**Product**
An indoor Wi-Fi security camera with a motorised pan-tilt head, for a home brand that sells online.

**Who needs it, and why**
- Households and small shops that want to look round a whole room from a phone, day and night, and talk through the camera.
- It reaches them by parcel and they set it up alone. Many will turn the head by hand first.

**Volume**
- 100,000 a year.

**Size and mass**
- At most 105 mm across and 150 mm high, feet included.
- At most 320 g without the adapter.

**Movement**
- Pan: at least 320 degrees, with half a turn in 5 s.
- Tilt: a clear picture, lit at night, from 30 degrees below level to 70 above.
- It keeps its aim at rest with the motors unpowered.

**Handling and transport**
- A hand may force the head against the end of its travel: 2 N m in pan, 1.2 N m in tilt.
- It survives a 1 m drop in its box.
- Returned units open with a screwdriver and close again without new housing parts.

**Placing**
- On a shelf, under a ceiling or standing out from a wall, panning freely in each case.
- It hangs on two 3.5 mm screws with heads up to 7 mm across and 2.6 mm high.
- A 15 N pull on the cord, in line with its plug, doesn't unhook it.
- Dry rooms, 0 to 35 C.

**Connections and controls**
- USB-C power, 5 V, at most 12 W.
- 2.4 GHz Wi-Fi.
- A microSD card that the user can change.
- A reset control that isn't pressed by accident, and a status light.

**The maker**
A consumer electronics firm with moulding, toolmaking, presswork, turning, printing, painting, die cutting, board assembly and final test, and suppliers of castings, springs, motors, bearings, optics, cables and fasteners.

## Design

## What the brief loads

Three cases size the structure.

- **Standing out from a wall.** Taking 265 g at 60 mm from the pan bearing: 0.265 × 9.81 × 0.06 = 0.16 N m. This tips the body towards its base and closes the seam between them.
- **A hand at the stops.** 2 N m in pan and 1.2 N m in tilt, far more than the drives need to give.
- **The parcel.** If the packing stops a 1 m fall in 10 mm, the deceleration is 100 g. A head estimated at 94 g then pushes with 0.094 × 9.81 × 100 = 92 N.

The motors have little to do. On a wall, a centre of mass 2 mm off the pan axis gives 0.265 × 9.81 × 0.002 = 0.005 N m.

## A ball inside a turning shell

| Choice | Taken | Alternative | Why it loses |
|---|---|---|---|
| Head | Ball tilting in a domed shell | Open head between two arms | At 105 mm overall, 12 mm arms and 1 mm gaps leave 79 mm, which is enough, but head and joints lie open to every knock |
| Tilt motor | Inside the ball | Outside, beside the ball | At the 105 mm limit only 16.6 mm is left between support and shell over the can's width; the motor is 19 mm long |
| Pan bearing | Thin ball bearing | Plain ring at 40 mm radius | Friction of 0.265 × 9.81 × 0.3 × 0.04 = 0.031 N m takes a third of the motor's torque, and hanging needs a second face |
| Power across the pan joint | Coiled lead | Slip ring | Travel is under one turn, and the motor shaft already fills the axis |

The ball is 82 mm across, cut to 61 mm wide between two flats. That leaves room for a 52.4 mm main board with the lens on it. The dome's inside radius is 41.8 mm, so the ball runs with 0.8 mm of gap. A white scoop fills the larger space below the lens. Seen from the tilt axis, the opening reaches from 44 degrees below level to 87 above; the stops stand at 37 and 83.

## Panning in any position

A 6805 bearing, 25 × 37 × 7 mm, carries the body. Its inner ring sits on the base's spigot, held down by an acetal hub. Its outer ring sits in the chassis, held by an acetal retainer. Both rings are captive, so the camera hangs without pulling on the motor.

The motor turns with the body, and its shaft keys into the fixed hub. Four crush ribs grip the shaft's flats, so the socket adds no play to the gearbox's.

Against the 0.16 N m, a ring and eight ribs stiffen the base's deck, and four ribs 4.8 mm high stiffen the chassis floor. The seam is 0.5 mm.

The power lead makes three turns at a mean radius of 10 mm. Half a turn either way makes that 2.5 turns at 12 mm or 3.5 at 8.6 mm, inside a room from 4.1 to 14.3 mm.

## Tilting, and a ball that opens

The ball parts at a plane through the tilt axis. It closes round its electronics, then two cheeks bring their trunnions in from the sides. The drive cheek takes the motor shaft; the other trunnion is hollow, for the harness. Both are plain bearings: 0.92 N × 0.3 × 7 mm = 0.002 N m of friction.

## Drives

| Axis | Weight and friction | Motor gives | Unpowered hold |
|---|---|---|---|
| Pan | 0.005 N m of weight, plus bearing and coil | 0.09 N m | 0.05 N m |
| Tilt | 0.007 N m, plus harness | 0.09 N m | 0.05 N m |

Both motors are 24BYJ48 geared steppers. At 500 half steps a second of 0.088 degrees they turn at 44 degrees/s. Their detent replaces brakes. There are no encoders: each axis finds its stop at power-up and counts from there, so a head moved by hand has lost its aim until it homes again.

## Stops for a hand

- **Pan:** two lugs of 2.5 degrees leave 355 degrees. At 37.5 mm radius, 2 N m is 53 N. The chassis lug is 1.64 mm thick and 10.1 mm long at its weakest section, 0.85 mm from the load: about 10 MPa.
- **Tilt:** a lug on the ball runs in an arc slot in the drive cheek. The lug's smaller end face measures 2.6 × 1.5 mm at 13.2 mm radius. There 1.2 N m is 91 N, or 23 MPa.

## Pieces and processes

At 100,000 a year, moulds suit all the housing parts. They ask for walls near 1.6 mm, draft of about 1 degree, and few slides.

| Pieces | Material | Process and what it asks |
|---|---|---|
| Shell, scoop, base | ABS | Injection moulded; slides for slit, speaker holes, foot holes and USB opening |
| Bottom cover, chassis, bezel, speaker cap, reset button | ABS | Injection moulded, straight draw |
| Ball rear, motor bracket, speaker baffle, cheeks | ABS | Injection moulded; slides for bracket, baffle and cheeks |
| Hub, retainer | Acetal | Injection moulded |
| Ball front | Infrared-passing PC | Polished mould; a slide for card slot and reset hole; wider screw pilots, 1.7 mm, against cracking |
| Light guide, sensor window | PC | Injection moulded |
| Sensor sleeve, microphone boot | Silicone | Pressed in shut moulds |
| Speaker gasket, lens seal | Foam | Die cut |
| Four boards | FR4 | Etched, placed, reflowed |

The dark front lets the infrared lamps sit unseen round the lens. A foam seal and an opaque bezel keep their light out of the lens, and a black sleeve keeps it off the light sensor.

The light sensor sits beside the lens, 15.2 mm from its axis. Above the lens it would pass under the shell's brow from about 65 degrees up, and might then take day for night. Out to the side the brow's edge stands at 81 degrees, 38.9 mm from the tilt axis. With the lens at 70 degrees that edge is 38.9 × sin 11° = 7.4 mm from the sensor's axis, and the view through the sleeve needs less than 2 mm there.

Four lamps stand on the same board, 16 mm from the lens's axis, 25 degrees above and below the tilt axis on either side. The lower pair is clear of the brow at 70 degrees up, and the upper pair is clear of the scoop at 30 down. The other pair is partly shaded each time, so the light on the scene has to be measured there.

Bought parts include the motors, bearing, M12 lens and holder, speaker, microphone, connectors, aerial, feet and 42 tapping screws.

## Wires and power

The inlet has a 3 A fuse. The six-core lead runs from there through the bearing to the status board, where pan motor and speaker also plug in. One 15-wire harness climbs the cable cheek into the ball. With everything on, the camera draws 1.85 A, or 2.26 A at the speaker's crests: 2.26 × 5 = 11.3 W. Each pole has three 1 A pins.

## Building and opening it

1. Build and close the ball; fit the cheeks.
2. Put pan motor, scoop with status board, and speaker on the chassis; add the ball and plug in.
3. Lower the shell until its groove snaps over four barbs.
4. From below, fit hub, bearing, retainer and base, then power board, cover and feet.

For repair the shell pulls off. The cover's screws lie under the stick-on feet. With the cover off, a slot in the base's deck comes over each screw of cheeks, scoop and speaker as the body is turned.

## Check against the brief

| Target | Verdict |
|---|---|
| 100,000 a year | Met for moulding: at an assumed 40 s a shot, one cavity for each piece needs 1,100 hours a year. Assembly time has to be worked out |
| 105 mm across, 150 mm high | Met: 93 and 136 mm |
| 320 g | About 265 g estimated; to be weighed |
| Pan 320 degrees | Met: 355 |
| Half a turn in 5 s | 180 / 44 = 4.1 s; torque at that speed to be tested |
| Clear, lit picture, −30 to +70 degrees | Travel is −37 to +83; view and lamps to be tested. The light sensor is clear of the brow up to about 78 degrees |
| Aim held unpowered | 0.05 against 0.005 N m of weight; to be tested |
| Hand loads | Stops hold by calculation, at 10 and 23 MPa against about 40 for ABS; gear trains and the rest of the load path to be tested |
| 1 m boxed drop | To be tested, above all sideways, where the ball pushes one cheek against a slim peg in the dome. Alone, the peg would take 92 × 76 / 87 = 80 N, or about 60 MPa, and ABS yields near 40: the dome's share has to be worked out, and the peg thickened if that is too small |
| Opens for repair | Every screw can be reached once the feet are peeled off; pulling the shell off its barbs and snapping it back on unharmed to be tested |
| Pans on shelf, ceiling, wall | To be tested; on a wall the 0.5 mm seam may close by 0.4 mm after a year's creep. The bearing rings' end float, up to 0.1 mm each, can use up the last 0.1 mm; if the seam closes, it and the equal gap under the chassis lug have to be widened |
| Wall screws | 7.5 mm keyholes take them, but the highest heads clear the ribs by only 0.1 mm; to be tested, and the ribs made shallower if they touch |
| 15 N cord pull | Met: the keyholes run across it |
| 0 to 35 C, dry | To be tested; the ball's rear has five vents |
| USB-C, 5 V, 12 W | 11.3 W estimated at the speaker's crests; to be tested |
| Wi-Fi | To be tested; the aerial lies in the ball, on the side away from the motor |
| Talk through the camera | Microphone and speaker fitted; loudness and echo to be tested |
| Card, reset, status light | All fitted; tilting the lens up brings card and recessed button into the opening. The released card stands only about 1.6 mm proud of the ball, so its grip is to be tested |

One compromise remains, outside the travel that the brief asks for. At the lower stop the scoop's edge enters the picture, and at the upper stop the brow does. The brow also shades the light sensor from about 78 degrees up, so day and night switching is unreliable there.

design.py (build123d, millimetres) builds the pieces and their assembly, and ends with product, the parts list, where each made piece names the folder of its shop programs. Its other words: bodies: what moves as one, the first standing still; joins: how the copies of a body hold; joints: a tree, each at 0 in the pose drawn; stops: copies that meet at the end of a range; followers: pushed along until they touch; cables: drawn only; order: each copy with the way it comes from, and how far; show: about six seconds of the product at work; in_place: wound, tied or threaded where it sits; yearly: how many are made in a year; spec: the ratings, loads, sizes and flows of such a product; drives: what moves each axis; tools: tool points with their payload. Part 1 of 2:

FILE: design.py
"""Pan-tilt Wi-Fi camera: a domed shell that pans on a thin base, with a ball that tilts inside it."""
import math
from functools import cache

from build123d import *


# The lens looks toward -x, and the tilt axis lies along y.
WALL = 1.6
RIB = 1.2
DRAFT, PIN_DRAFT = 1, 0.7
PLAY = 0.1  # a side, between located mouldings
LEAD_IN = 0.3
BOARD_T = 1.2

# Axes
TILT_Z = 92.5
POSE = 38
TILT_LOW, TILT_HIGH = -37, 83  # the opening is clear from -44 to 87
PAN_TRAVEL = 355

# Tapping screws and their bosses
SCREW_D, PILOT_D, CLEAR_D, BOSS_D, WELL_D = 2, 1.6, 2.3, 4.4, 4.6
PC_PILOT_D = 1.7  # in the ball's polycarbonate front, whose bosses crack under a tighter thread
MOTOR_SCREW_D, MOTOR_PILOT_D, MOTOR_BOSS_D = 2.6, 2.1, 5.4

# Base
BASE_R, BASE_Z, DECK_Z = 46.5, 1.5, 11
DECK_UNDER = DECK_Z - WALL
DECK_RING_H, DECK_RIB_H, DECK_RIB_ANGLES = 3, 3.6, (67.5, 112.5, 247.5, 292.5)  # the power lead and the wall screws' heads pass under the ring
FOOT_D, FOOT_H, FOOT_CIRCLE, FOOT_ANGLES = 8, 2.2, 38, (45, 135, 225, 315)
COVER_SEAT, COVER_TOP = 4.1, 5.4  # under the screws' heads, and where the base's bosses stand
KEYHOLE_PITCH, KEYHOLE_D, KEYHOLE_W, KEYHOLE_L, KEYHOLE_NECK = 40, 7.5, 3.8, 17, 2.2  # for 3.5 mm wall screws with shanks of 2.6 to 3.5
ARM_L, ARM_ROOT, ARM_TIP, ARM_SLIT, ARM_END = 10.7, 2.6, 1.3, 1, 1.6  # the keyholes' spring arms, which end so far short of the seat
POWER_Z, POWER_SCREWS = 7.2, ((28.5, -9.8), (28.5, 9.8))  # the power board's lower face
POWER_X0, POWER_X1, POWER_W, POWER_NOSE = 22, 44.3, 26, 12
USB_W, USB_H, USB_L, USB_MOUTH = 8.94, 3.2, 6.8, 45.5  # USB Type-C receptacle
USB_Z = POWER_Z - USB_H / 2
STOP_R0, STOP_R1, STOP_H, STOP_GAP = 32.8, 42.2, 1.8, 0.5  # pan stop
STOP_ANGLE, STOP_ARC = 150, (360 - PAN_TRAVEL) / 2  # the chassis' lug; the base's stands opposite
STOP_ROOT, BUTTRESS_W, BUTTRESS_ARC = 0.4, 1.4, 16
LEAD_D = 1.8  # the power lead's sheath
GRIP_X, GRIP_D, GRIP_GAP = 14.5, 2.4, 1.6  # two pegs pinch it behind its plug

# Pan joint: 6805 bearing, hub and retainer
BEARING_BORE, BEARING_OD, BEARING_W, BEARING_Z = 25, 37, 7, 15
BEARING_TOP = BEARING_Z + BEARING_W
LAND = 2.8  # each seat is straight this far from its shoulder, and drafted beyond; each ring is captive, with up to 0.1 of end float
INNER_SHOULDER_R, OUTER_SHOULDER_R, SPIGOT_BORE_R = 14, 17, 11
HUB_CIRCLE, HUB_ANGLES, HUB_TOP, HUB_BOSS_D = 7.8, (60, 180, 300), 26.4, 8.2
LEAD_SLOT_X, LEAD_SLOT_W, LEAD_SLOT_L, LEAD_EDGE_R = 6.8, 4, 7.6, 0.6
TIE_POST_D, TIE_POST_H, TIE_REACH = 2.4, 8, 2.2  # a post at each end of the lead's coil; the lead is tied so far from its middle
HUB_POST_X, HUB_TIE_Z = 3.5, 16.5
RETAINER_R, RETAINER_CIRCLE, RETAINER_ANGLES = 27, 24, (0, 120, 240)

# Chassis
FLOOR_TOP = BEARING_Z + WALL
FLOOR_RIB_H = 3 * WALL
SKIRT_Z, SKIRT_GAP, MOTOR_DECK_Z = 12, 0.4, 30.6
EXIT_X, EXIT_W, EXIT_L, DECK_POST_X, DECK_TIE_Z = 11, 5, 12, 14.9, 35  # where the power lead leaves its coil
TAB_W = 10
FORK_L, FORK_H = 4, 3

# Shell
DOME_R, SHELL_WALL, TAPER, SEAM = 43.5, 1.7, 2, 0.5
SHELL_Z = DECK_Z + SEAM
INSIDE_R = DOME_R - SHELL_WALL
LINER_R = INSIDE_R - 0.15  # what slides into the shell
OPENING_X, BROW_RISE, CROWN_ANGLE, CHIN_R, EDGE_R = 31.4, 2.5, 50, 90, 2.5
SLIT_W, SLIT_H, SLIT_Z = 12, 1.6, 34.4
GUIDE_RIM, GUIDE_T, GUIDE_DROP = 1.2, 1.1, 9  # the light guide's flange, and how far it comes down its groove
GRILLE_D, GRILLE_PITCH, GRILLE_RINGS = 2.2, 3.6, 3
SEAT_RIB_R, SEAT_RIB_T, SEAT_RIB_ANGLES = 42.6, 0.9, (60, 120, 240, 300)  # they stand on the chassis and set the seam
SNAP_Z, SNAP_DEPTH, BARB_ARC, BARB_ANGLES = 13, 0.4, 10, (45, 135, 225, 315)  # a groove inside the rim, and the chassis' barbs
PEG_D, PEG_Z, SHELF_Z = 4.4, 100, 103.5

# Scoop: a dish about the x axis, as (distance ahead of the ball's centre, radius)
DISH = ((29.6, 28), (35.6, 36), (44.3, 43.2))
SCOOP_GAP, SCOOP_TOP, SCOOP_W = 1.2, 82, 61
APRON_W, APRON_Z, SCOOP_FEET = 34, 44, ((-38.6, -13), (-38.6, 13))
STATUS_X, STATUS_PITCH, STATUS_W, STATUS_H = -36, 21, 39, 29

# Cheeks
CHEEK_Y, CHEEK_W, CHEEK_DEPTH, SHELF_W, CHEEK_FOOT_X, CHEEK_FOOT_Y = 31.2, 34, 6.2, 26.6, 14.2, 35.2
TRUNNION_D, TRUNNION_L, TRUNNION_BORE, COLLAR_D, COLLAR_H = 13.7, 2.7, 10.7, 18, 0.4
LUG_R0, LUG_R1, LUG_ARC = 10.2, 14.5, 30
WINDOW_W, WINDOW_Z0, WINDOW_Z1, TIE_Z, TIE_X, SADDLE_H = 14, 34, 54, 58, 5.8, 2.8
FOOT_BOSS_H = 7.5

# Ball, in its own frame: z along the lens, y up, x along the tilt axis
BALL_R, BALL_FLAT, PIVOT_D = 41, 30.5, 14
BALL_INSIDE = BALL_R - WALL
FACE_D, FACE_Z, FACE_GROOVE_W, FACE_GROOVE_H = 25, 38.7, 0.6, 0.25
BEZEL_D, BEZEL_TOP, BEZEL_FLANGE_D = 18, 39.4, 21
EYE_Y, WINDOW_D, MIC_HOLE_D = 15.2, 4.6, 1.8
EYE = Location((-EYE_Y, 0, 0), (0, 0, 90))  # the light sensor, beside the lens: above it, the brow would shade it from 65 degrees up
NOTCH_Y, NOTCH_Z, RECESS_W, RECESS_H, RECESS_Y = 38, 9.4, 25, 7, 36.4
CARD_X, CARD_Z, RESET_X, RESET_Z, RESET_D, RESET_FLANGE_D = 6.55, 5.2, -6.5, 3.7, 2.8, 4.4
CARD_W, CARD_L, CARD_T = 11, 15, 1  # microSD
CARD_SLOT_W, CARD_SLOT_H = CARD_W + 3 * PLAY, CARD_T + 5 * PLAY  # the socket's height varies with the board's thickness
CARD_SOCKET_W, CARD_SOCKET_L, CARD_SOCKET_H, CARD_ASIDE = 14.7, 14.5, 1.85, 1.1  # its spring and latch lie to one side of the card
CARD_MOUTH, CARD_OUT, CARD_PUSH = 35.2, 2.5, 1  # the latched card stands out of the mouth, and is pushed in to let go
LIP_R, LIP_H = 38.2, 1.5
CLOSING_SCREWS = [(x, y) for y in (-27.5, 27.5) for x in (-19, 19)]
MAIN_SCREWS = [(x, y) for y in (-20, 20) for x in (-22.5, 22.5)]
EMITTER_CIRCLE, EMITTER_ANGLES = 16, (50, 230)
MAIN_Z, MAIN_W, MAIN_H, TONGUE_W, MAIN_Y0, MAIN_Y1 = 6, 52.4, 48, 30, -34.7, 33
MAIN_TOP = MAIN_Z + BOARD_T
EMITTER_TOP, EMITTER_D, EMITTER_BORE = 30.5, 43, 15
EMITTER_Z = EMITTER_TOP - BOARD_T
SEAL_T, SEAL_SQUEEZE = 2, 0.7  # foam behind the bezel and in front of the speaker
BEZEL_BACK = EMITTER_TOP + SEAL_T - SEAL_SQUEEZE
WINDOW_SEAT, WINDOW_FLANGE_D, WINDOW_KEY = 34.5, 6.4, 1.2
SLEEVE_D, SLEEVE_SHOULDER, SLEEVE_NECK_D, SLEEVE_TOP, SLEEVE_WALL, SLEEVE_SQUEEZE = 4.2, 33, 2.6, 36, 0.55, 0.3
BOOT_D, BOOT_SEAT, BOOT_TOP, BOOT_SQUEEZE, MIC_D, MIC_H = 6, 32.5, 35, 0.7, 4, 1.5
TOWER_FLOOR = 2  # under the closing screws' heads

# Geared stepper 24BYJ48
CAN_D, CAN_H, SHAFT_OFFSET, EAR_PITCH, EAR_T, COVER_OUT = 24, 19, 7, 31, 0.8, 16
SHAFT_D, SHAFT_L, FLATS, FLATS_L, GLAND_D = 5, 10, 3, 6, 8
EARS = [(side * EAR_PITCH / 2, -SHAFT_OFFSET) for side in (-1, 1)]
CRUSH_RIB_D, CRUSH_RIB_PITCH, CRUSH = 1, 2.6, 0.1  # two ribs on each flat of a socket, so much tighter than the shaft
TILT_MOTOR_X, BRACKET_Z, BRACKET_W, BRACKET_H = 23, 3.8, 42, 15
BRACKET_LUG_X, BRACKET_LUG_Z, BRACKET_SEAT = 22.3, 1.3, 2.6  # its lugs sit so far behind the ball's seam

# Lens with an M12 x 0.5 thread, and its holder
LENS_Z, LENS_TOP, LENS_NOSE_D, GLASS_D = 14.5, 39.2, 12.6, 9.4
LENS_D, LENS_THREAD_L, HOLDER_W, HOLDER_H = 14, 10.5, 17, 16
HOLDER_SCREWS = [(0, -10), (0, 10)]

# Speaker
SPEAKER_D, SPEAKER_H, SPEAKER_RIM, SPEAKER_X, SPEAKER_Z = 28, 5, 1.1, 36, 40
BAFFLE_W, BAFFLE_FOOT, CAP_PITCH, CAP_EAR, CAP_DEPTH, CAP_HOLE_Y, CAP_HOLE_D = 41, 15, 36.6, 4, 7.5, -8.5, 6
GASKET_BORE, SPEAKER_FRONT = 24, SEAL_SQUEEZE - SEAL_T

# Connectors of 1.25 mm pitch: ways, place on the board, side (1 on top, -1 underneath) and turn
PIN_PITCH, HEADER_D, HEADER_H, PLUG_TOP = 1.25, 3.7, 4.7, 5.7
MAIN_HEADERS = {
    "power": (6, -8, 17, -1), "pan": (4, -10, -21.2, -1), "tilt": (5, 8, 25, -1), "speaker": (2, -8, 25, -1),
    "status": (3, -10, -14.2, -1), "emitter": (6, -17, -13, 1), "filter": (2, 19, 11, 1),
}
EMITTER_HEADER = (6, 0, -14, -1)
STATUS_HEADERS = {"harness": (15, -16.3, 0, -1, 90), "supply": (6, 16.3, -6.6, -1, -90), "motor": (5, 16.3, 7.4, -1, -90), "sound": (2, 4, -10.4, -1)}
POWER_HEADER_X = 25
SWITCH_Y, AERIAL_SOCKET = -31.55, (-18.5, 13.5)
CARD_SOCKET = (CARD_X - CARD_ASIDE, CARD_SOCKET_L / 2 - CARD_MOUTH)
PLUNGER_Y, PLUNGER_L, SWITCH_TRAVEL, RESET_PLAY = -1.15, 2, 0.2, 0.4

UP = (Align.CENTER, Align.CENTER, Align.MIN)
DOWN = (Align.CENTER, Align.CENTER, Align.MAX)
SLOPE = math.tan(math.radians(DRAFT))
PIN_SLOPE = math.tan(math.radians(PIN_DRAFT))


def polar(r, angle):
    return r * math.cos(math.radians(angle)), r * math.sin(math.radians(angle))


def leg(r, side):
    """The other side of a right triangle whose longest is r."""
    return math.sqrt(r * r - side * side)


def side_r(dome, z):
    """Radius at height z of the tapered side that runs into a dome of that radius."""
    return dome / math.cos(math.radians(TAPER)) + (TILT_Z - z) * math.tan(math.radians(TAPER))


def section(*points):
    """A half section through (radius, height) points, to revolve about z."""
    with BuildSketch(Plane.XZ) as sketch:
        Polygon(*points, align=None)
    return sketch.sketch


def capsule(dome, z):
    """Half section of the tapered, domed body from height z up."""
    r, rise = polar(dome, TAPER)
    with BuildSketch(Plane.XZ) as sketch:
        with BuildLine():
            Polyline((0, TILT_Z + dome), (0, z), (side_r(dome, z), z), (r, TILT_Z + rise))
            RadiusArc((r, TILT_Z + rise), (0, TILT_Z + dome), -dome)
        make_face()
    return sketch.sketch


def sector(r0, r1, start, arc, plane):
    with BuildSketch(plane) as sketch:
        with BuildLine():
            inner, outer = CenterArc((0, 0), r0, start, arc), CenterArc((0, 0), r1, start, arc)
            Line(inner @ 0, outer @ 0)
            Line(inner @ 1, outer @ 1)
        make_face()
    return sketch.sketch


def post(d, tip, root, mode=Mode.ADD):
    """A boss or a core pin at each current location: d across at its tip, drafted toward its root."""
    radii = (d / 2, d / 2 + abs(root - tip) * PIN_SLOPE)
    with Locations((0, 0, min(tip, root))):
        Cone(*(radii if tip < root else radii[::-1]), abs(root - tip), align=UP, mode=mode)


def bore(d, z0, z1, mode=Mode.SUBTRACT):
    with Locations((0, 0, min(z0, z1))):
        Cylinder(d / 2, abs(z1 - z0), align=UP, mode=mode)


def lead_in(d, mouth, end):
    """The chamfer at the mouth of a hole that runs toward end."""
    radii = (d / 2 + LEAD_IN, d / 2)
    with Locations((0, 0, mouth)):
        Cone(*(radii if end > mouth else radii[::-1]), LEAD_IN, align=UP if end > mouth else DOWN, mode=Mode.SUBTRACT)


def seat(d, mouth, end):
    bore(d, mouth, end)
    lead_in(d, mouth, end)


def pilot(mouth, end, d=PILOT_D):
    """A drafted hole for a tapping screw: d across, 3 mm in."""
    post(d - 2 * (abs(end - mouth) - 3) * PIN_SLOPE, end, mouth, Mode.SUBTRACT)
    lead_in(d, mouth, end)


def shaft_socket(plane, ribs=True):
    """For the 24BYJ48's shaft, 5 mm with flats 3 mm across: four crush ribs grip the flats, so that it has no play."""
    with BuildSketch(plane) as sketch:
        Circle(SHAFT_D / 2 + PLAY)
        Rectangle(SHAFT_D + 1, FLATS + PLAY, mode=Mode.INTERSECT)
        if ribs:
            with GridLocations(CRUSH_RIB_PITCH, FLATS - CRUSH + CRUSH_RIB_D, 2, 2):
                Circle(CRUSH_RIB_D / 2, mode=Mode.SUBTRACT)
    return sketch.sketch


def socket_mouth(plane):
    """The socket's lead-in, which runs down over the ribs' ends; the plane's z points into it."""
    with BuildPart() as mouth:
        extrude(shaft_socket(plane.offset(LEAD_IN), ribs=False), -LEAD_IN, taper=-45)
        extrude(shaft_socket(plane.offset(LEAD_IN), ribs=False), LEAD_IN, taper=30)
    return mouth.part


def stop_lug(angle, r0, r1, *levels):
    """A pan stop through (height, arc) levels."""
    with BuildPart() as lug:
        loft([sector(r0, r1, angle - arc / 2, arc, Plane.XY.offset(z)) for z, arc in levels], ruled=True)
    return lug.part


def snap_section(short=0.0):
    """The shell's groove, or a barb that stops short of its floor: a catch at 45 degrees that draws the shell down, and a long lead-in above."""
    r, root = side_r(INSIDE_R, SNAP_Z), SKIRT_GAP + 0.15
    return section((r - root, SNAP_Z - SNAP_DEPTH - root), (r + SNAP_DEPTH - short, SNAP_Z - short), (r + SNAP_DEPTH - short, SNAP_Z + 0.5 - short), (r - root, SNAP_Z + 2.6 - 3 * short))


def lead_slot(z):
    """The slot beside the pan shaft through which the power lead goes, plug first."""
    with BuildSketch(Plane.XY.offset(z)) as sketch:
        with Locations((LEAD_SLOT_X, 0)):
            RectangleRounded(LEAD_SLOT_W, LEAD_SLOT_L, 0.5)
    return sketch.sketch


def foot_outline(plane, reach):
    """A screw boss tied to the wall that lies reach away along the plane's y."""
    end = BOSS_D / 2 + abs(reach) * SLOPE
    with BuildSketch(plane) as sketch:
        with BuildLine():
            nose = CenterArc((0, 0), BOSS_D / 2, 180, math.copysign(180, reach))
            Polyline(nose @ 0, (-end, reach), (end, reach), nose @ 1)
        make_face()
    return sketch.sketch


FEET = [polar(FOOT_CIRCLE, a) for a in FOOT_ANGLES]
HUB_SCREWS = [polar(HUB_CIRCLE, a) for a in HUB_ANGLES]
EMITTER_SCREWS = [polar(EMITTER_CIRCLE, a) for a in EMITTER_ANGLES]
RETAINER_SCREWS = [polar(RETAINER_CIRCLE, a) for a in RETAINER_ANGLES]
PEGS = [(0, side * CHEEK_FOOT_Y) for side in (-1, 1)]
CHEEK_SCREWS = [(x * CHEEK_FOOT_X, y * CHEEK_FOOT_Y) for y in (-1, 1) for x in (-1, 1)]
BAFFLE_FOOT_Z = -2.6
BAFFLE_SCREWS = [(SPEAKER_X + BAFFLE_FOOT_Z, y * BAFFLE_FOOT) for y in (-1, 1)]
PAN_MOTOR_SCREWS = [(y, x) for x, y in EARS]
BRACKET_SCREWS = [(TILT_MOTOR_X + BRACKET_LUG_Z, side * BRACKET_LUG_X) for side in (-1, 1)]
SCOOP_TAB_X = -side_r(LINER_R, FLOOR_TOP) + 3.6


# ---------------------------------------------------------------- base

@cache
def make_base():
    inside, spigot, top = BASE_R - WALL, BEARING_BORE / 2, BEARING_TOP - 0.3
    lean = (DECK_Z - BASE_Z) * PIN_SLOPE
    with BuildPart() as base:
        revolve(section((0, DECK_UNDER), (inside - lean, DECK_UNDER), (inside, BASE_Z + LEAD_IN), (inside + LEAD_IN, BASE_Z), (BASE_R, BASE_Z), (BASE_R - lean, DECK_Z), (0, DECK_Z)), Axis.Z)
        fillet([e for e in base.edges().filter_by(GeomType.CIRCLE) if e.radius > BASE_R - 0.2], 0.3)
        # spigot and shoulder for the 6805's inner ring, with the hub's keyway
        revolve(section(
            (SPIGOT_BORE_R - 0.15, DECK_Z), (INNER_SHOULDER_R + 0.1, DECK_Z), (INNER_SHOULDER_R, BEARING_Z), (spigot, BEARING_Z), (spigot, BEARING_Z + LAND),
            (spigot - 0.1, top - 0.5), (spigot - 0.5, top), (SPIGOT_BORE_R, top)), Axis.Z)
        with Locations((SPIGOT_BORE_R + 1, 0, top - 1.5)):
            Box(4, 3 + 2 * PLAY, 2, align=UP, mode=Mode.SUBTRACT)
        # the pan stop, with a flared root and a buttress across its inner end
        heel = STOP_R0 - STOP_ROOT
        add(stop_lug(STOP_ANGLE + 180, heel - BUTTRESS_W / 2, STOP_R1, (DECK_Z, 1.5 * STOP_ARC), (DECK_Z + STOP_ROOT, STOP_ARC), (DECK_Z + STOP_H, STOP_ARC)))
        extrude(sector(heel - BUTTRESS_W, heel, STOP_ANGLE + 180 - BUTTRESS_ARC / 2, BUTTRESS_ARC, Plane.XY.offset(DECK_Z)), STOP_H)
        with Locations(*FEET):
            post(BOSS_D, COVER_TOP, DECK_UNDER)
            pilot(COVER_TOP, DECK_Z)
        with Locations(*POWER_SCREWS):
            post(BOSS_D, POWER_Z + BOARD_T, DECK_UNDER)
            post(BOSS_D, DECK_Z + 2.4, DECK_Z)
            pilot(POWER_Z + BOARD_T, DECK_Z + 2.4)
        with Locations((GRIP_X, 0)), GridLocations(0, GRIP_D + GRIP_GAP, 1, 2):
            post(GRIP_D, BASE_Z + WALL + 0.6, DECK_UNDER)
        with BuildSketch(Plane.XY.offset(DECK_UNDER)):  # as the body is turned, each screw of cheeks, scoop and baffle comes over this slot
            SlotArc(Edge.make_line((-math.hypot(*BAFFLE_SCREWS[0]), 0), (-math.hypot(*SCOOP_FEET[0]), 0)), WELL_D + 0.4)
        extrude(amount=WALL, mode=Mode.SUBTRACT)
        # a ring under the spigot, with ribs to the feet and either side of the keyholes: on a wall they keep the seam open
        with BuildSketch(Plane.XY.offset(DECK_UNDER)):
            Circle(SPIGOT_BORE_R + RIB)
            Circle(SPIGOT_BORE_R, mode=Mode.SUBTRACT)
        extrude(amount=-DECK_RING_H)
        with BuildSketch(Plane.XY.offset(DECK_UNDER)):
            start = SPIGOT_BORE_R + RIB / 2
            for angles, end in ((FOOT_ANGLES, FOOT_CIRCLE - BOSS_D / 2 + 0.5), (DECK_RIB_ANGLES, inside - 2)):
                with Locations(*[Rotation(0, 0, angle) for angle in angles]), Locations((start, 0)):
                    Rectangle(end - start, RIB, align=(Align.MIN, Align.CENTER))
        extrude(amount=-DECK_RIB_H, taper=PIN_DRAFT)
        with Locations(*HUB_SCREWS):
            bore(CLEAR_D, DECK_UNDER, DECK_Z)
        extrude(lead_slot(DECK_UNDER), WALL, mode=Mode.SUBTRACT)
        with BuildSketch(Plane.YZ.offset(inside - 1)):  # USB Type-C receptacle
            with Locations((0, USB_Z)):
                RectangleRounded(USB_W + 0.3, USB_H + 0.3, 1.3)
        extrude(amount=4, mode=Mode.SUBTRACT)
        with BuildSketch(Plane.YZ.offset(USB_MOUTH + 0.4)):  # room for a USB Type-C plug's 12.35 x 6.5 grip
            with Locations((0, USB_Z)):
                RectangleRounded(13, 6.8, 2.5)
        extrude(amount=2, mode=Mode.SUBTRACT)
    return base.part


def keyhole():
    """A wall screw's way along x to its seat at the origin: it clicks past a nib on each of two tapered spring arms, and sits in solid plate."""
    side, neck, root = KEYHOLE_W / 2, KEYHOLE_NECK / 2, -ARM_END - ARM_L
    with BuildSketch() as sketch:
        with Locations((-KEYHOLE_L, 0)):
            Circle(KEYHOLE_D / 2)
        with Locations((-KEYHOLE_L / 2, 0)):
            SlotCenterToCenter(KEYHOLE_L, KEYHOLE_W)
        with BuildSketch() as slits:
            Polygon((root, side + ARM_ROOT), (-ARM_END, side + ARM_TIP), (-ARM_END, 0), (ARM_SLIT - ARM_END, 0), (ARM_SLIT - ARM_END, side + ARM_TIP + ARM_SLIT), (root, side + ARM_ROOT + ARM_SLIT), align=None)
            fillet(slits.vertices().group_by(Axis.X)[0], 0.4)
            mirror(about=Plane.XZ)
        with BuildSketch(mode=Mode.SUBTRACT):
            Polygon((-ARM_END - 3.4, side), (-ARM_END - 1, neck), (-ARM_END - 0.6, neck), (-ARM_END, side), align=None)
            mirror(about=Plane.XZ)
    return sketch.sketch


@cache
def make_bottom_cover():
    r, top = BASE_R - WALL - PLAY - 0.05, BASE_Z + WALL
    with BuildPart() as cover:
        revolve(section((0, BASE_Z), (r, BASE_Z), (r, top - LEAD_IN), (r - LEAD_IN, top), (0, top)), Axis.Z)
        with Locations(*FEET):
            post(FOOT_D + 2.6, top + 0.6, top)
            post(WELL_D + 2.6, COVER_TOP, top)
            bore(FOOT_D + 0.4, BASE_Z, FOOT_H)
            bore(WELL_D - 0.2, FOOT_H, COVER_SEAT)
            bore(CLEAR_D, COVER_SEAT, COVER_TOP)
        with BuildSketch(Plane.XY.offset(BASE_Z)):  # the keyholes lie across the way that the cord pulls; about 20 N slides the camera on or off
            with GridLocations(0, KEYHOLE_PITCH, 1, 2):
                add(keyhole(), rotation=90)
        extrude(amount=WALL, mode=Mode.SUBTRACT)
    return cover.part


@cache
def make_pan_hub():
    top, rim, low = BEARING_TOP + WALL, SPIGOT_BORE_R - 2 * PLAY, BEARING_TOP - 2.5  # it centres on the motor's shaft before its screws are tight
    with BuildPart() as hub:
        revolve(section((0, BEARING_TOP), (rim - 1, BEARING_TOP), (rim - 1, low), (rim - LEAD_IN, low), (rim, low + LEAD_IN), (rim, BEARING_TOP), (INNER_SHOULDER_R, BEARING_TOP), (INNER_SHOULDER_R, top - 0.6), (INNER_SHOULDER_R - 1, top), (0, top)), Axis.Z)
        post(HUB_BOSS_D, HUB_TOP, top)
        post(HUB_BOSS_D, BEARING_TOP - 1.6, BEARING_TOP)
        with Locations((SPIGOT_BORE_R + 0.3, 0, BEARING_TOP)):  # key
            Box(1.8, 3, 1.5, align=DOWN)
        with Locations(*HUB_SCREWS):
            post(BOSS_D, DECK_Z, BEARING_TOP)
            pilot(DECK_Z, BEARING_TOP)
        extrude(shaft_socket(Plane.XY.offset(low).rotated((0, 0, 90))), HUB_TOP - low, mode=Mode.SUBTRACT)
        add(socket_mouth(Plane((0, 0, HUB_TOP), x_dir=(0, 1, 0), z_dir=(0, 0, -1))), mode=Mode.SUBTRACT)
        extrude(lead_slot(BEARING_TOP), WALL, mode=Mode.SUBTRACT)
        fillet(hub.edges(Select.LAST).group_by(Axis.Z)[-1], LEAD_EDGE_R)
        with Locations((HUB_POST_X, 0)):
            post(TIE_POST_D, BEARING_TOP - TIE_POST_H, BEARING_TOP)
    return hub.part


# ---------------------------------------------------------------- panning body

@cache
def make_retainer():
    z = BEARING_Z - WALL
    with BuildPart() as ring:
        revolve(section((OUTER_SHOULDER_R, z), (RETAINER_R, z), (RETAINER_R, BEARING_Z - LEAD_IN), (RETAINER_R - LEAD_IN, BEARING_Z), (OUTER_SHOULDER_R, BEARING_Z)), Axis.Z)
        with Locations(*RETAINER_SCREWS):
            bore(CLEAR_D, z, BEARING_Z)
    return ring.part


@cache
def make_chassis():
    ring, step, under = BEARING_OD / 2, BEARING_TOP + WALL, MOTOR_DECK_Z - WALL
    skirt, edge = (side_r(INSIDE_R - SKIRT_GAP, z) for z in (SKIRT_Z, FLOOR_TOP))
    with BuildPart() as chassis:
        # floor with its skirt, the seat of the 6805's outer ring, and the room for the power lead's loop
        revolve(section(
            (0, under), (OUTER_SHOULDER_R - 0.15, under), (OUTER_SHOULDER_R, BEARING_TOP), (ring, BEARING_TOP), (ring, BEARING_TOP - LAND), (ring + 0.1, BEARING_Z + LEAD_IN), (ring + 0.1 + LEAD_IN, BEARING_Z),
            (skirt - 1.5, BEARING_Z), (skirt - 1.4, SKIRT_Z), (skirt, SKIRT_Z), (edge, FLOOR_TOP - 0.5), (edge - 0.5, FLOOR_TOP),
            (ring + WALL + 0.1, FLOOR_TOP), (ring + WALL - 0.05, step), (OUTER_SHOULDER_R + WALL, step), (OUTER_SHOULDER_R + WALL - 0.15, MOTOR_DECK_Z), (0, MOTOR_DECK_Z)), Axis.Z)
        revolve(section((RETAINER_R + PLAY, BEARING_Z), (RETAINER_R + PLAY, BEARING_Z - 1), (RETAINER_R + RIB, BEARING_Z - 1), (RETAINER_R + RIB, BEARING_Z)), Axis.Z)
        # the stop lug flares above the base's, and is tied to the skirt
        add(stop_lug(STOP_ANGLE, STOP_R0, skirt - 1.3, (DECK_Z + STOP_GAP, STOP_ARC), (DECK_Z + STOP_H + 0.2, STOP_ARC), (BEARING_Z, 2.2 * STOP_ARC)))
        for angle in BARB_ANGLES:  # the shell's rim springs over these
            revolve(snap_section(0.05).rotate(Axis.Z, angle - BARB_ARC / 2), Axis.Z, BARB_ARC)
        for angle in SEAT_RIB_ANGLES:  # a fork clocks each of the shell's ribs
            with BuildSketch(Plane((*polar(edge - 0.6, angle), FLOOR_TOP), x_dir=(*polar(1, angle + 90), 0), z_dir=(*polar(1, angle), 0))):
                gap = SEAT_RIB_T / 2 + PLAY
                Polygon((gap, 0), (gap + RIB, 0), (gap + RIB, FORK_H), (gap + 0.7, FORK_H), (gap, FORK_H - 1.2), align=None)
                mirror(about=Plane.YZ)
            extrude(amount=-FORK_L)
        with BuildSketch(Plane.XY.offset(FLOOR_TOP)):  # ribs from the bearing's seat carry the body when it stands out from a wall
            with PolarLocations(31, 4, 45):
                Rectangle(22.6, RIB)
        extrude(amount=FLOOR_RIB_H, taper=PIN_DRAFT)
        with Locations(*RETAINER_SCREWS):
            post(BOSS_D, FLOOR_TOP + 3.4, FLOOR_TOP)
            pilot(BEARING_Z, FLOOR_TOP + 3.4)
        with Locations(*PAN_MOTOR_SCREWS):
            post(MOTOR_BOSS_D, MOTOR_DECK_Z, step)
            pilot(MOTOR_DECK_Z, step + 1, MOTOR_PILOT_D)
        seat(GLAND_D + 2 * PLAY, MOTOR_DECK_Z, under)
        with BuildSketch(Plane.XY.offset(under)):
            with Locations((EXIT_X, 0)):
                SlotOverall(EXIT_L, EXIT_W, rotation=90)
        extrude(amount=WALL, mode=Mode.SUBTRACT)
        fillet(chassis.edges(Select.LAST).group_by(Axis.Z)[0], LEAD_EDGE_R)
        with Locations((DECK_POST_X, 0)):
            post(TIE_POST_D, MOTOR_DECK_Z + TIE_POST_H, MOTOR_DECK_Z)
        with Locations(*CHEEK_SCREWS, *SCOOP_FEET, *BAFFLE_SCREWS):
            bore(CLEAR_D, BEARING_Z, FLOOR_TOP)
        with BuildSketch(Plane.XY.offset(BEARING_Z)):  # slots for the tabs of cheeks, scoop and baffle
            with Locations((0, -CHEEK_Y - WALL / 2), (0, CHEEK_Y + WALL / 2)):
                Rectangle(TAB_W + 2 * PLAY, WALL + 2 * PLAY)
            with Locations((SCOOP_TAB_X, 0), (SPEAKER_X + WALL / 2, 0)):
                Rectangle(WALL + 2 * PLAY, TAB_W + 2 * PLAY)
        extrude(amount=WALL, mode=Mode.SUBTRACT)
    return chassis.part


def opening_profile():
    """The side view of the cut that makes the opening and its bevel."""
    with BuildSketch(Plane.XZ.shift_origin((0, 0, TILT_Z + BROW_RISE))) as sketch:
        with BuildLine():
            brow = CenterArc((0, 0), OPENING_X, 180, -CROWN_ANGLE)
            chin = JernArc(brow @ 0, (0, -1), CHIN_R, -45)
            crown = PolarLine(brow @ 1, 50, 90 - CROWN_ANGLE)
            Polyline(crown @ 1, (-60, 60), (-60, (chin @ 1).Y), chin @ 1)
        make_face()
    return sketch.sketch


def slit_outline(grow=0.0):
    with BuildSketch(Plane.YZ.offset(-35)) as sketch:
        with Locations((0, SLIT_Z)):
            SlotOverall(SLIT_W + grow, SLIT_H + grow)
    return sketch.sketch


@cache
def make_shell():
    with BuildPart() as shell:
        revolve(capsule(DOME_R, SHELL_Z), Axis.Z)
        extrude(opening_profile(), 50, both=True, mode=Mode.SUBTRACT)
        bevel = shell.faces().filter_by(lambda face: face.geom_type in (GeomType.CYLINDER, GeomType.PLANE) and face.center().Z > APRON_Z)
        fillet(bevel.edges().filter_by(GeomType.LINE, reverse=True), EDGE_R)
        with BuildPart(mode=Mode.SUBTRACT):
            revolve(capsule(INSIDE_R, SHELL_Z), Axis.Z)
            with BuildSketch(Plane.XY.offset(FLOOR_TOP)):  # ribs that run out into the wall
                with Locations(*[Rotation(0, 0, angle) for angle in SEAT_RIB_ANGLES]), Locations((SEAT_RIB_R, 0)):
                    Rectangle(4, SEAT_RIB_T, align=(Align.MIN, Align.CENTER))
            extrude(amount=TILT_Z - FLOOR_TOP, taper=-0.5, mode=Mode.SUBTRACT)
            with Locations(*PEGS):  # pegs hang from the dome and steady the cheeks
                post(PEG_D, PEG_Z, TILT_Z + DOME_R, Mode.SUBTRACT)
        chamfer([edge for edge in shell.edges().filter_by(GeomType.CIRCLE) if edge.radius < PEG_D], 0.6)
        with Locations(*PEGS):
            post(PEG_D - 2.2, PEG_Z + 13, PEG_Z, Mode.SUBTRACT)
        revolve(snap_section(), Axis.Z, mode=Mode.SUBTRACT)
        lead_in(2 * side_r(INSIDE_R, SHELL_Z + LEAD_IN), SHELL_Z, TILT_Z)
        extrude(slit_outline(), -15, mode=Mode.SUBTRACT)
        with BuildSketch(Plane.YZ.offset(SPEAKER_X)):  # speaker holes
            with Locations((0, SPEAKER_Z)):
                Circle(GRILLE_D / 2)
                for ring in range(1, GRILLE_RINGS + 1):
                    with PolarLocations(ring * GRILLE_PITCH, 6 * ring):
                        Circle(GRILLE_D / 2)
        extrude(amount=15, mode=Mode.SUBTRACT)
    return shell.part


@cache
def make_light_guide():
    """It sticks in the slit while the shell is lowered; then its flange is shut in between shell and scoop."""
    with BuildPart() as guide:
        extrude(slit_outline(2 * GUIDE_RIM), -15)
        revolve(capsule(INSIDE_R, SHELL_Z), Axis.Z, mode=Mode.INTERSECT)
        extrude(slit_outline(0.06), -15)
        revolve(capsule(DOME_R, SHELL_Z), Axis.Z, mode=Mode.INTERSECT)
        revolve(capsule(INSIDE_R - GUIDE_T, SHELL_Z), Axis.Z, mode=Mode.SUBTRACT)
    return guide.part


def guide_way(grow=0.0):
    """The groove in the scoop's apron down which the light guide's flange comes; grown, the wall round it."""
    rim = GUIDE_RIM + 0.5 + grow
    floor, height = SLIT_Z - SLIT_H / 2 - rim, SLIT_H + 2 * rim + GUIDE_DROP
    with BuildPart() as way:
        with Locations((-BASE_R, 0, floor)):
            Box(20, SLIT_W + 2 * rim, height, align=UP)
        bore(2 * (side_r(INSIDE_R - GUIDE_T, SLIT_Z) - 0.2 - grow), floor, floor + height)
    return way.part


def dish_profile(back=0.0):
    """All that lies in front of the scoop's dish, or of a dish further back; to revolve about the x axis."""
    points = [(back * 0.8 - ahead, r + back * 0.6) for ahead, r in DISH]
    with BuildSketch(Plane.XY.offset(TILT_Z)) as sketch:
        with BuildLine():
            ThreePointArc(*points)
            Polyline(points[2], (-50, points[2][1] + 12), (-50, 0), (points[0][0], 0), points[0])
        make_face()
    return sketch.sketch


DISH_AXIS = Axis((0, 0, TILT_Z), (1, 0, 0))
STATUS_BOSSES = [(side * STATUS_PITCH / 2, SLIT_Z) for side in (-1, 1)]


@cache
def make_scoop():
    with BuildPart() as scoop:
        revolve(capsule(LINER_R, FLOOR_TOP), Axis.Z)
        revolve(dish_profile(), DISH_AXIS, mode=Mode.SUBTRACT)
        with BuildPart(mode=Mode.SUBTRACT):
            revolve(capsule(LINER_R - WALL, FLOOR_TOP), Axis.Z)
            revolve(dish_profile(WALL), DISH_AXIS, mode=Mode.SUBTRACT)
        with BuildSketch(Plane.YZ.offset(-20)):  # the crescent, and the apron that carries it
            half = [(APRON_W / 2, FLOOR_TOP), (APRON_W / 2, APRON_Z), (SCOOP_W / 2, SCOOP_TOP - 16), (SCOOP_W / 2, SCOOP_TOP)]
            Polygon(*half, *[(-y, z) for y, z in reversed(half)], align=None)
        extrude(amount=-30, mode=Mode.INTERSECT)
        with Locations((0, 0, TILT_Z)):
            Sphere(BALL_R + SCOOP_GAP, mode=Mode.SUBTRACT)
        with BuildPart():  # feet, tab and the status board's bosses
            for x, y in SCOOP_FEET:
                extrude(foot_outline(Plane((x, y, FLOOR_TOP), x_dir=(0, 1, 0), z_dir=(0, 0, 1)), 5), FOOT_BOSS_H)
            with Locations((SCOOP_TAB_X + WALL / 2, 0, FLOOR_TOP)):
                Box(4, TAB_W, WALL, align=(Align.MAX, Align.CENTER, Align.MIN))
                Box(WALL, TAB_W, WALL - 0.2, align=(Align.MAX, Align.CENTER, Align.MAX))
            with Locations(Plane.YZ), Locations(*STATUS_BOSSES):
                post(BOSS_D, STATUS_X, -BASE_R)
            add(guide_way(1.4))
            revolve(capsule(LINER_R - WALL / 2, SKIRT_Z), Axis.Z, mode=Mode.INTERSECT)
        with Locations(*SCOOP_FEET):
            pilot(FLOOR_TOP, FLOOR_TOP + FOOT_BOSS_H - 1.3)
        with Locations(Plane.YZ), Locations(*STATUS_BOSSES):
            pilot(STATUS_X, STATUS_X - 5.3)
        add(guide_way(), mode=Mode.SUBTRACT)
        with BuildSketch(Plane.YZ.offset(-38)):  # lets the lamps' light through
            with Locations((0, SLIT_Z)):
                SlotOverall(SLIT_W - 2, 3)
        extrude(amount=-8, mode=Mode.SUBTRACT)
    return scoop.part


# A cheek's own frame: z points outward along the tilt axis from the web's inner face, y up.
CHEEK_FOOT, CHEEK_SHELF = FLOOR_TOP - TILT_Z, SHELF_Z - TILT_Z
CHEEK_SCREW_Z = CHEEK_FOOT_Y - CHEEK_Y
CHEEK_SOLE = Plane((0, CHEEK_FOOT, CHEEK_SCREW_Z), x_dir=(1, 0, 0), z_dir=(0, 1, 0))


def cheek_outline(z, inset):
    half = [(CHEEK_W / 2, CHEEK_FOOT), (CHEEK_W / 2, 4), (SHELF_W / 2, CHEEK_SHELF)]
    with BuildSketch(Plane.XY.offset(z)) as sketch:
        Polygon(*half, *[(-x, y) for x, y in reversed(half)], align=None)
        if inset:
            offset(amount=-inset, kind=Kind.INTERSECTION)
    return sketch.sketch


@cache
def cheek():
    """What both cheeks share: a channel with two feet, a trunnion, and a notch at the top for the shell's peg."""
    r = TRUNNION_D / 2
    with BuildPart() as part:
        extrude(cheek_outline(0, 0), CHEEK_DEPTH, taper=DRAFT)
        with Locations((0, CHEEK_FOOT, 0)):  # the sole is square, for its seat
            Box(CHEEK_W - 0.6, 0.5, CHEEK_DEPTH, align=(Align.CENTER, Align.MIN, Align.MIN))
        extrude(cheek_outline(WALL, WALL), CHEEK_DEPTH, taper=-PIN_DRAFT, mode=Mode.SUBTRACT)
        for side in (-1, 1):
            extrude(foot_outline(CHEEK_SOLE.shift_origin((side * CHEEK_FOOT_X, CHEEK_FOOT, CHEEK_SCREW_Z)), 3), FOOT_BOSS_H)
        with Locations((0, CHEEK_FOOT, 0)):
            Box(TAB_W, WALL - 0.2, WALL, align=(Align.CENTER, Align.MAX, Align.MIN))
        revolve(section((0, 0), (COLLAR_D / 2, 0), (COLLAR_D / 2, -COLLAR_H), (r, -COLLAR_H), (r, LEAD_IN - TRUNNION_L), (r - LEAD_IN, -TRUNNION_L), (0, -TRUNNION_L)), Axis.Z)
        with Locations(CHEEK_SOLE), Locations((-CHEEK_FOOT_X, 0), (CHEEK_FOOT_X, 0)):
            pilot(0, FOOT_BOSS_H - 1.3)
        with BuildSketch(Plane.XY.offset(WALL)):
            with Locations((0, CHEEK_SHELF)):
                Rectangle(PEG_D + 3 * PLAY, 3 * WALL)
        extrude(amount=CHEEK_DEPTH, taper=-PIN_DRAFT, mode=Mode.SUBTRACT)
        with BuildSketch():
            with Locations((0, (WINDOW_Z0 + WINDOW_Z1) / 2 - TILT_Z)):
                RectangleRounded(WINDOW_W, WINDOW_Z1 - WINDOW_Z0, 3)
        extrude(amount=WALL, mode=Mode.SUBTRACT)
    return part.part


@cache
def make_drive_cheek():
    tip = TILT_MOTOR_X + SHAFT_L - FLATS_L + 0.5 - CHEEK_Y
    with BuildPart() as part:
        add(cheek())
        bore(TRUNNION_BORE + 0.4, -TRUNNION_L, -COLLAR_H)
        post(HUB_BOSS_D, tip, 0)
        extrude(shaft_socket(Plane.XY.offset(tip)), WALL - tip, mode=Mode.SUBTRACT)
        add(socket_mouth(Plane.XY.offset(tip)), mode=Mode.SUBTRACT)
        # the ends of this slot are the tilt stops
        extrude(sector(LUG_R0 - 0.5, LUG_R1 + 0.5, 270 - TILT_HIGH, TILT_HIGH - TILT_LOW + LUG_ARC, Plane.XY), WALL, mode=Mode.SUBTRACT)
    return part.part


@cache
def make_cable_cheek():
    with BuildPart() as part:
        add(cheek())
        seat(TRUNNION_BORE, WALL, -TRUNNION_L)
        with Locations((-TIE_X, TIE_Z - TILT_Z, 0), (TIE_X, TIE_Z - TILT_Z, 0)):
            Box(1.6, 3.2, WALL, align=UP, mode=Mode.SUBTRACT)
        with Locations((0, TIE_Z - TILT_Z, WALL)):  # the tie draws the harness onto this saddle
            Box(2 * TIE_X - 2, RIB, SADDLE_H, align=UP)
    return part.part


# The speaker's own frame: z points through the shell's holes from the baffle's rear face, y up.
BAFFLE_SOLE = Plane((0, FLOOR_TOP - SPEAKER_Z, BAFFLE_FOOT_Z), x_dir=(1, 0, 0), z_dir=(0, 1, 0))
CAP_SCREWS = [(side * CAP_PITCH / 2, 0) for side in (-1, 1)]


@cache
def make_speaker_baffle():
    r, sole = SPEAKER_D / 2, FLOOR_TOP - SPEAKER_Z
    with BuildPart() as baffle:
        with BuildSketch():
            half = [(BAFFLE_W / 2, sole), (BAFFLE_W / 2, 5), (8, r + 3)]
            Polygon(*half, *[(-x, y) for x, y in reversed(half)], align=None)
            with Locations((0, sole)):
                Rectangle(TAB_W, WALL - 0.2, align=(Align.CENTER, Align.MAX))
        extrude(amount=WALL)
        with BuildPart():  # the duct ends just short of the shell
            post(SPEAKER_D - 0.6, 9, 0)
            with Locations((0, 0, -SPEAKER_X)):
                Cylinder(side_r(INSIDE_R, SPEAKER_Z + r) - 0.3, 40, rotation=(90, 0, 0), mode=Mode.INTERSECT)
        post(SPEAKER_D + 2.8, -2.9, 0)
        seat(SPEAKER_D + 2 * PLAY, -2.9, 0)
        post(SPEAKER_D - 3.6, 0, 9, Mode.SUBTRACT)
        with Locations(*CAP_SCREWS):
            post(BOSS_D - 0.2, -CAP_EAR, 0)
            pilot(-CAP_EAR, WALL)
        for side in (-1, 1):
            extrude(foot_outline(BAFFLE_SOLE.shift_origin((side * BAFFLE_FOOT, sole, BAFFLE_FOOT_Z)), BAFFLE_FOOT_Z), FOOT_BOSS_H)
        with Locations(BAFFLE_SOLE), Locations((-BAFFLE_FOOT, 0), (BAFFLE_FOOT, 0)):
            pilot(0, FOOT_BOSS_H - 1.3)
    return baffle.part


@cache
def make_speaker_cap():  # presses the speaker's rim onto its gasket; the lead's plug goes through the hole
    r, rim, back = SPEAKER_D / 2 - 0.05, SPEAKER_FRONT - SPEAKER_RIM, -CAP_DEPTH - 1.4
    with BuildPart() as cap:
        with BuildSketch(Plane.XY.offset(-CAP_EAR)):
            SlotCenterToCenter(CAP_PITCH, 6)
        extrude(amount=-WALL)
        revolve(section((0, rim), (r - 0.05, rim), (r, -CAP_EAR), (r - 0.1, back), (0, back)), Axis.Z)
        post(SPEAKER_D - 3, -CAP_DEPTH, rim, Mode.SUBTRACT)
        with Locations(*CAP_SCREWS):
            bore(CLEAR_D, -CAP_EAR - WALL, -CAP_EAR)
        with Locations((0, CAP_HOLE_Y)):
            bore(CAP_HOLE_D, back, -CAP_DEPTH)
    return cap.part


@cache
def make_speaker_gasket():
    with BuildPart() as gasket:
        Cylinder(SPEAKER_D / 2, SEAL_T, align=UP)
        bore(GASKET_BORE, 0, SEAL_T)
    return gasket.part


# ---------------------------------------------------------------- ball

def between_flats(half, way):
    """The ball's two flats, with their draft from the seam; way is 1 for the front half and -1 for the rear."""
    far = half - 45 * SLOPE
    with BuildSketch(Plane.XZ) as sketch:
        Polygon((-half, 0), (half, 0), (far, way * 45), (-far, way * 45), align=None)
    return sketch.sketch


def front_profile(r, face_z, face_r, rim_r):
    """Half section of a front half ball, flat at its face and no wider than rim_r."""
    with BuildSketch(Plane.XZ) as sketch:
        with BuildLine():
            start = (face_r, leg(r, face_r))
            rim = [(rim_r - 0.2, leg(r, rim_r - 0.2))] if rim_r < r else []
            rim.append((rim_r, 0))
            RadiusArc(start, rim[0], r)
            Polyline(*rim, (0, 0), (0, face_z), (face_r - 0.15, face_z), start)
        make_face()
    return sketch.sketch


RECESS_PLANE = Plane.XZ.offset(RECESS_Y)  # its z points out of the ball's underside


def card_socket_room():
    """The card socket's mouth comes up to the slot in this."""
    with BuildPart() as room:
        with BuildSketch():
            with Locations(CARD_SOCKET):
                Rectangle(CARD_SOCKET_W + 0.5, CARD_SOCKET_L + 0.4)
        extrude(amount=RECESS_H, taper=PIN_DRAFT)
    return room.part

@cache
def make_ball_front():
    flat, ceiling, block = BALL_FLAT - WALL, FACE_Z - WALL, RECESS_Y - 1.4
    with BuildPart() as front:
        revolve(front_profile(BALL_R, FACE_Z, FACE_D / 2 + 0.15, BALL_R), Axis.Z)
        extrude(between_flats(BALL_FLAT, 1), 45, both=True, mode=Mode.INTERSECT)
        # a fine groove runs round the flat of the face
        revolve(section((FACE_D / 2 - FACE_GROOVE_W, FACE_Z), (FACE_D / 2 - FACE_GROOVE_W / 2, FACE_Z - FACE_GROOVE_H), (FACE_D / 2, FACE_Z)), Axis.Z, mode=Mode.SUBTRACT)
        with BuildPart(mode=Mode.SUBTRACT):  # the room inside, less the bosses and ribs that stand in it
            revolve(front_profile(BALL_INSIDE, ceiling, leg(BALL_INSIDE, ceiling) + 0.5, LIP_R), Axis.Z)
            extrude(between_flats(flat, 1), 45, both=True, mode=Mode.INTERSECT)
            for places, d, tip in ((CLOSING_SCREWS, 2 * SCREW_D, 0), (MAIN_SCREWS, 2 * SCREW_D, MAIN_TOP), (EMITTER_SCREWS, BOSS_D, EMITTER_TOP), ([EYE], 7.8, WINDOW_SEAT), ([(0, -EYE_Y)], BOOT_D + 2.4, BOOT_SEAT)):
                with Locations(*places):
                    post(d, tip, BALL_R, Mode.SUBTRACT)
            with BuildSketch():
                with Locations((0, -block)):  # walls of the card recess
                    Rectangle(RECESS_W + 2.8, 6, align=(Align.CENTER, Align.MAX))
            extrude(amount=28, taper=-PIN_DRAFT, mode=Mode.SUBTRACT)
        for start, arc in ((48, 84), (228, 18), (294, 18)):  # lips that locate the rear half
            extrude(sector(LIP_R, BALL_INSIDE - 0.15, start, arc, Plane.XY), -LIP_H)
        with Locations(*CLOSING_SCREWS):
            pilot(0, 15, PC_PILOT_D)
        with Locations(*MAIN_SCREWS):
            pilot(MAIN_TOP, 22, PC_PILOT_D)
        with Locations(*EMITTER_SCREWS):
            pilot(EMITTER_TOP, EMITTER_TOP + 5.3, PC_PILOT_D)
        seat(BEZEL_D + 3 * PLAY, ceiling, BALL_R)
        with Locations(EYE):
            seat(WINDOW_D + 2 * PLAY, WINDOW_SEAT, BALL_R)
            with Locations((0, -WINDOW_D / 2, WINDOW_SEAT)):  # keyway
                Box(WINDOW_KEY + 2 * PLAY, 1.8, WINDOW_KEY + 0.2, align=UP, mode=Mode.SUBTRACT)
        with Locations((0, -EYE_Y)):
            seat(BOOT_D, BOOT_SEAT, BOOT_TOP)
            bore(MIC_HOLE_D, BOOT_TOP, BALL_R)
        with Locations(Plane.YZ):
            bore(PIVOT_D, -BALL_R, BALL_R)
        with BuildSketch(Plane.XY.offset(NOTCH_Z)):  # finger notches, either side of a rib
            with Locations((-9.6, -NOTCH_Y - 3), (9.6, -NOTCH_Y - 3)):
                Rectangle(18, 6)
        extrude(amount=8, taper=-PIN_DRAFT, mode=Mode.SUBTRACT)
        with BuildSketch(RECESS_PLANE):  # recesses for the card and the reset button
            with Locations((-CARD_X, RECESS_H / 2 - 1), (CARD_X, RECESS_H / 2 - 1)):
                Rectangle(RECESS_W - 2 * CARD_X, RECESS_H + 2)
        extrude(amount=6, taper=-PIN_DRAFT, mode=Mode.SUBTRACT)
        with BuildSketch(RECESS_PLANE):
            with Locations((CARD_X, CARD_Z)):  # microSD card, 11 x 1 mm
                Rectangle(CARD_SLOT_W, CARD_SLOT_H)
            with Locations((RESET_X, RESET_Z)):
                Circle(RESET_D / 2 + PLAY)
        extrude(amount=-2, mode=Mode.SUBTRACT)
        for depth, w, h in ((0, CARD_W + 0.8, CARD_T + 1.4), (0.6, CARD_SLOT_W, CARD_SLOT_H)):  # the slot's funnel
            with BuildSketch(RECESS_PLANE.offset(-depth)):
                with Locations((CARD_X, CARD_Z)):
                    Rectangle(w, h)
        loft(mode=Mode.SUBTRACT)
        add(card_socket_room(), mode=Mode.SUBTRACT)
    return front.part


def rear_profile(r):
    with BuildSketch(Plane.XZ) as sketch:
        Circle(r)
        Rectangle(r, r, align=(Align.MIN, Align.MAX), mode=Mode.INTERSECT)
    return sketch.sketch


@cache
def make_ball_rear():
    guide = TILT_MOTOR_X + BRACKET_Z - PLAY
    with BuildPart() as rear:
        revolve(rear_profile(BALL_R), Axis.Z)
        extrude(between_flats(BALL_FLAT, -1), 45, both=True, mode=Mode.INTERSECT)
        with BuildPart(mode=Mode.SUBTRACT):
            revolve(rear_profile(BALL_INSIDE), Axis.Z)
            extrude(between_flats(BALL_FLAT - WALL, -1), 45, both=True, mode=Mode.INTERSECT)
            with Locations(*CLOSING_SCREWS):
                post(WELL_D + 2.6, 0, -BALL_R, Mode.SUBTRACT)
            with BuildSketch(Plane.XY.offset(-BRACKET_SEAT)):  # ribs that lead the motor bracket to its bosses
                corner = [(guide - 1.4, BRACKET_W / 2 - 2), (guide - 0.2, BRACKET_W / 2 - 2), (guide - 0.2, BRACKET_W / 2 + 0.25), (BALL_FLAT, BRACKET_W / 2 + 0.25), (BALL_FLAT, BRACKET_W / 2 + 1.45), (guide - 1.4, BRACKET_W / 2 + 1.45)]
                Polygon(*corner, align=None)
                mirror(about=Plane.XZ)
            extrude(amount=-30, taper=-PIN_DRAFT, mode=Mode.SUBTRACT)
            with Locations(*BRACKET_SCREWS):
                post(2 * SCREW_D, -BRACKET_SEAT, -BALL_R, Mode.SUBTRACT)
        with Locations(*BRACKET_SCREWS):
            pilot(-BRACKET_SEAT, -BRACKET_SEAT - 12)
        with Locations(*CLOSING_SCREWS):
            post(WELL_D, -TOWER_FLOOR, -BALL_R, Mode.SUBTRACT)
            bore(CLEAR_D, -TOWER_FLOOR, 0)
        with Locations(Plane.YZ):
            bore(PIVOT_D, -BALL_R, BALL_R)
        with BuildSketch(Plane.YZ.offset(BALL_FLAT - 0.5)):  # the lug that meets the tilt stops
            heel = (LUG_R0 + 0.1) / math.cos(math.radians(LUG_ARC))
            Polygon((-LUG_R0, 0), (-LUG_R1, 0), polar(LUG_R1, 180 + LUG_ARC), polar(heel, 180 + LUG_ARC), align=None)
        extrude(amount=4)
        extrude(between_flats(CHEEK_Y + WALL, -1), 45, both=True, mode=Mode.INTERSECT)
        with BuildSketch(Plane.XY.offset(-BALL_R)):  # vents
            with GridLocations(0, 4, 1, 5):
                SlotOverall(22, 1.6)
        extrude(amount=6, mode=Mode.SUBTRACT)
    return rear.part


@cache
def make_motor_bracket():  # in the motor's frame
    top, notch = BRACKET_Z + WALL, PIVOT_D / 2 + 0.3
    with BuildPart() as bracket:
        with BuildSketch(Plane.XY.offset(BRACKET_Z)) as plate:
            Rectangle(BRACKET_W, BRACKET_H, align=(Align.CENTER, Align.MAX))
            chamfer(plate.vertices().group_by(Axis.Y)[0], 1)
            Rectangle(2 * BRACKET_LUG_X + BOSS_D + 0.2, BRACKET_SEAT, align=(Align.CENTER, Align.MAX))
        extrude(amount=WALL)
        for side in (-1, 1):  # lugs for the two screws that hold it in the ball
            lug = Plane((side * BRACKET_LUG_X, -BRACKET_SEAT, BRACKET_LUG_Z), x_dir=(-1, 0, 0), z_dir=(0, 1, 0))
            extrude(foot_outline(lug, BRACKET_Z - BRACKET_LUG_Z), WALL)
            with Locations(lug):
                bore(CLEAR_D, 0, WALL)
        post(2 * notch + 2.8, 0, BRACKET_Z)  # the saddle centres the motor's gland
        post(2 * notch, 1.4, top, Mode.SUBTRACT)
        seat(GLAND_D + 2 * PLAY, 0, 1.4)
        with Locations((0, -PLAY, 0)):
            Box(50, 20, 20, align=(Align.CENTER, Align.MIN, Align.CENTER), mode=Mode.SUBTRACT)
        with Locations(*EARS):
            post(MOTOR_BOSS_D, 0, BRACKET_Z)
            pilot(0, top, MOTOR_PILOT_D)
    return bracket.part


@cache
def make_bezel():
    r, flange, shoulder, nose = BEZEL_D / 2, BEZEL_FLANGE_D / 2, FACE_Z - WALL, LENS_NOSE_D / 2 + 0.25
    with BuildPart() as bezel:
        revolve(section(
            (nose, BEZEL_TOP), (r - 0.15, BEZEL_TOP), (r, BEZEL_TOP - 0.15), (r, shoulder), (flange - 0.1, shoulder), (flange, BEZEL_BACK),
            (flange - 1.5, BEZEL_BACK), (flange - 1.6, shoulder - 1.4), (r - 1.5, shoulder - 1.4), (r - 1.55, BEZEL_TOP - 1.4), (nose, BEZEL_TOP - 1.4)), Axis.Z)
    return bezel.part


@cache
def make_sensor_window():
    """A clear cap over the light sensor and its sleeve; its tip follows the ball, so a key keeps it from turning."""
    with BuildPart() as window:
        bore(WINDOW_D, WINDOW_SEAT, BALL_R, Mode.ADD)
        with Locations((0, -EYE_Y, 0)):
            Sphere(BALL_R - 0.1, mode=Mode.INTERSECT)
        post(WINDOW_FLANGE_D, WINDOW_SEAT, EMITTER_TOP)
        with Locations((0, -WINDOW_D / 2, WINDOW_SEAT)):
            Box(WINDOW_KEY, 1.4, WINDOW_KEY, align=UP)
        post(SLEEVE_NECK_D, SLEEVE_TOP + 0.2, SLEEVE_SHOULDER, Mode.SUBTRACT)
        seat(SLEEVE_D, EMITTER_TOP, SLEEVE_SHOULDER)
    return window.part


@cache
def make_sensor_sleeve():
    """An opaque chimney from the board to the window's tip: the light sensor sees the room, and none of the infrared lamps."""
    r, neck, shoulder = SLEEVE_D / 2 - 0.05, SLEEVE_NECK_D / 2 - 0.02, SLEEVE_SHOULDER + SLEEVE_SQUEEZE
    with BuildPart() as sleeve:
        revolve(section(
            (r - SLEEVE_WALL, EMITTER_TOP), (r, EMITTER_TOP), (r, shoulder), (neck, shoulder), (neck, SLEEVE_TOP), (neck - SLEEVE_WALL, SLEEVE_TOP),
            (neck - SLEEVE_WALL, shoulder - 0.8), (r - SLEEVE_WALL, shoulder - 1.6)), Axis.Z)
    return sleeve.part


@cache
def make_microphone_boot():
    with BuildPart() as boot:
        r, grip, floor = BOOT_D / 2 - PLAY, MIC_D / 2 - 0.15, EMITTER_TOP + MIC_H + 0.2  # it stretches over the microphone
        top = BOOT_TOP + BOOT_SQUEEZE
        revolve(section((grip, EMITTER_TOP), (r, EMITTER_TOP), (r, top - LEAD_IN), (r - LEAD_IN, top), (MIC_HOLE_D / 2, top), (MIC_HOLE_D / 2, floor), (grip, floor)), Axis.Z)
    return boot.part


@cache
def make_lens_seal():
    with BuildPart() as seal:
        Cylinder(BEZEL_FLANGE_D / 2, SEAL_T, align=UP)
        bore(LENS_D, 0, SEAL_T)
    return seal.part


@cache
def make_reset_button():  # z points out of the ball from the flange's face
    with BuildPart() as button:
        Cylinder(RESET_FLANGE_D / 2, 1.3 - RESET_PLAY, align=DOWN)
        post(RESET_D - 0.1, 2.9, 0)
        fillet(button.edges().group_by(Axis.Z)[-1], 0.4)
    return button.part


# ---------------------------------------------------------------- boards

@cache
def make_main_board():
    with BuildPart() as board:
        with BuildSketch() as outline:
            Rectangle(MAIN_W, MAIN_H)
            with Locations((0, (MAIN_Y0 + MAIN_Y1) / 2)):
                Rectangle(TONGUE_W, MAIN_Y1 - MAIN_Y0)
            with Locations((RESET_X, MAIN_Y0)):  # clears the reset button
                Rectangle(7.4, 2.4, mode=Mode.SUBTRACT)
            fillet(outline.vertices(), 0.55)
        extrude(amount=BOARD_T)
        with Locations(*MAIN_SCREWS, *HOLDER_SCREWS):
            bore(2.2, 0, BOARD_T)
    return board.part


@cache
def make_emitter_board():  # its four lamps stand at a radius of 16, 25 degrees above and below the tilt axis on either side
    with BuildPart() as board:
        Cylinder(EMITTER_D / 2, BOARD_T, align=UP)
        bore(EMITTER_BORE, 0, BOARD_T)
        with Locations(*EMITTER_SCREWS):
            bore(2.2, 0, BOARD_T)
    return board.part


@cache
def make_power_board():  # its parts face the bottom cover
    with BuildPart() as board:
        with BuildSketch():
            half = [(POWER_X0, -POWER_W / 2), (POWER_X1 - 3.5, -POWER_W / 2), (POWER_X1, -POWER_NOSE / 2)]
            Polygon(*half, *[(x, -y) for x, y in reversed(half)], align=None)
        extrude(amount=BOARD_T)
        with Locations(*POWER_SCREWS):
            bore(2.2, 0, BOARD_T)
    return board.part
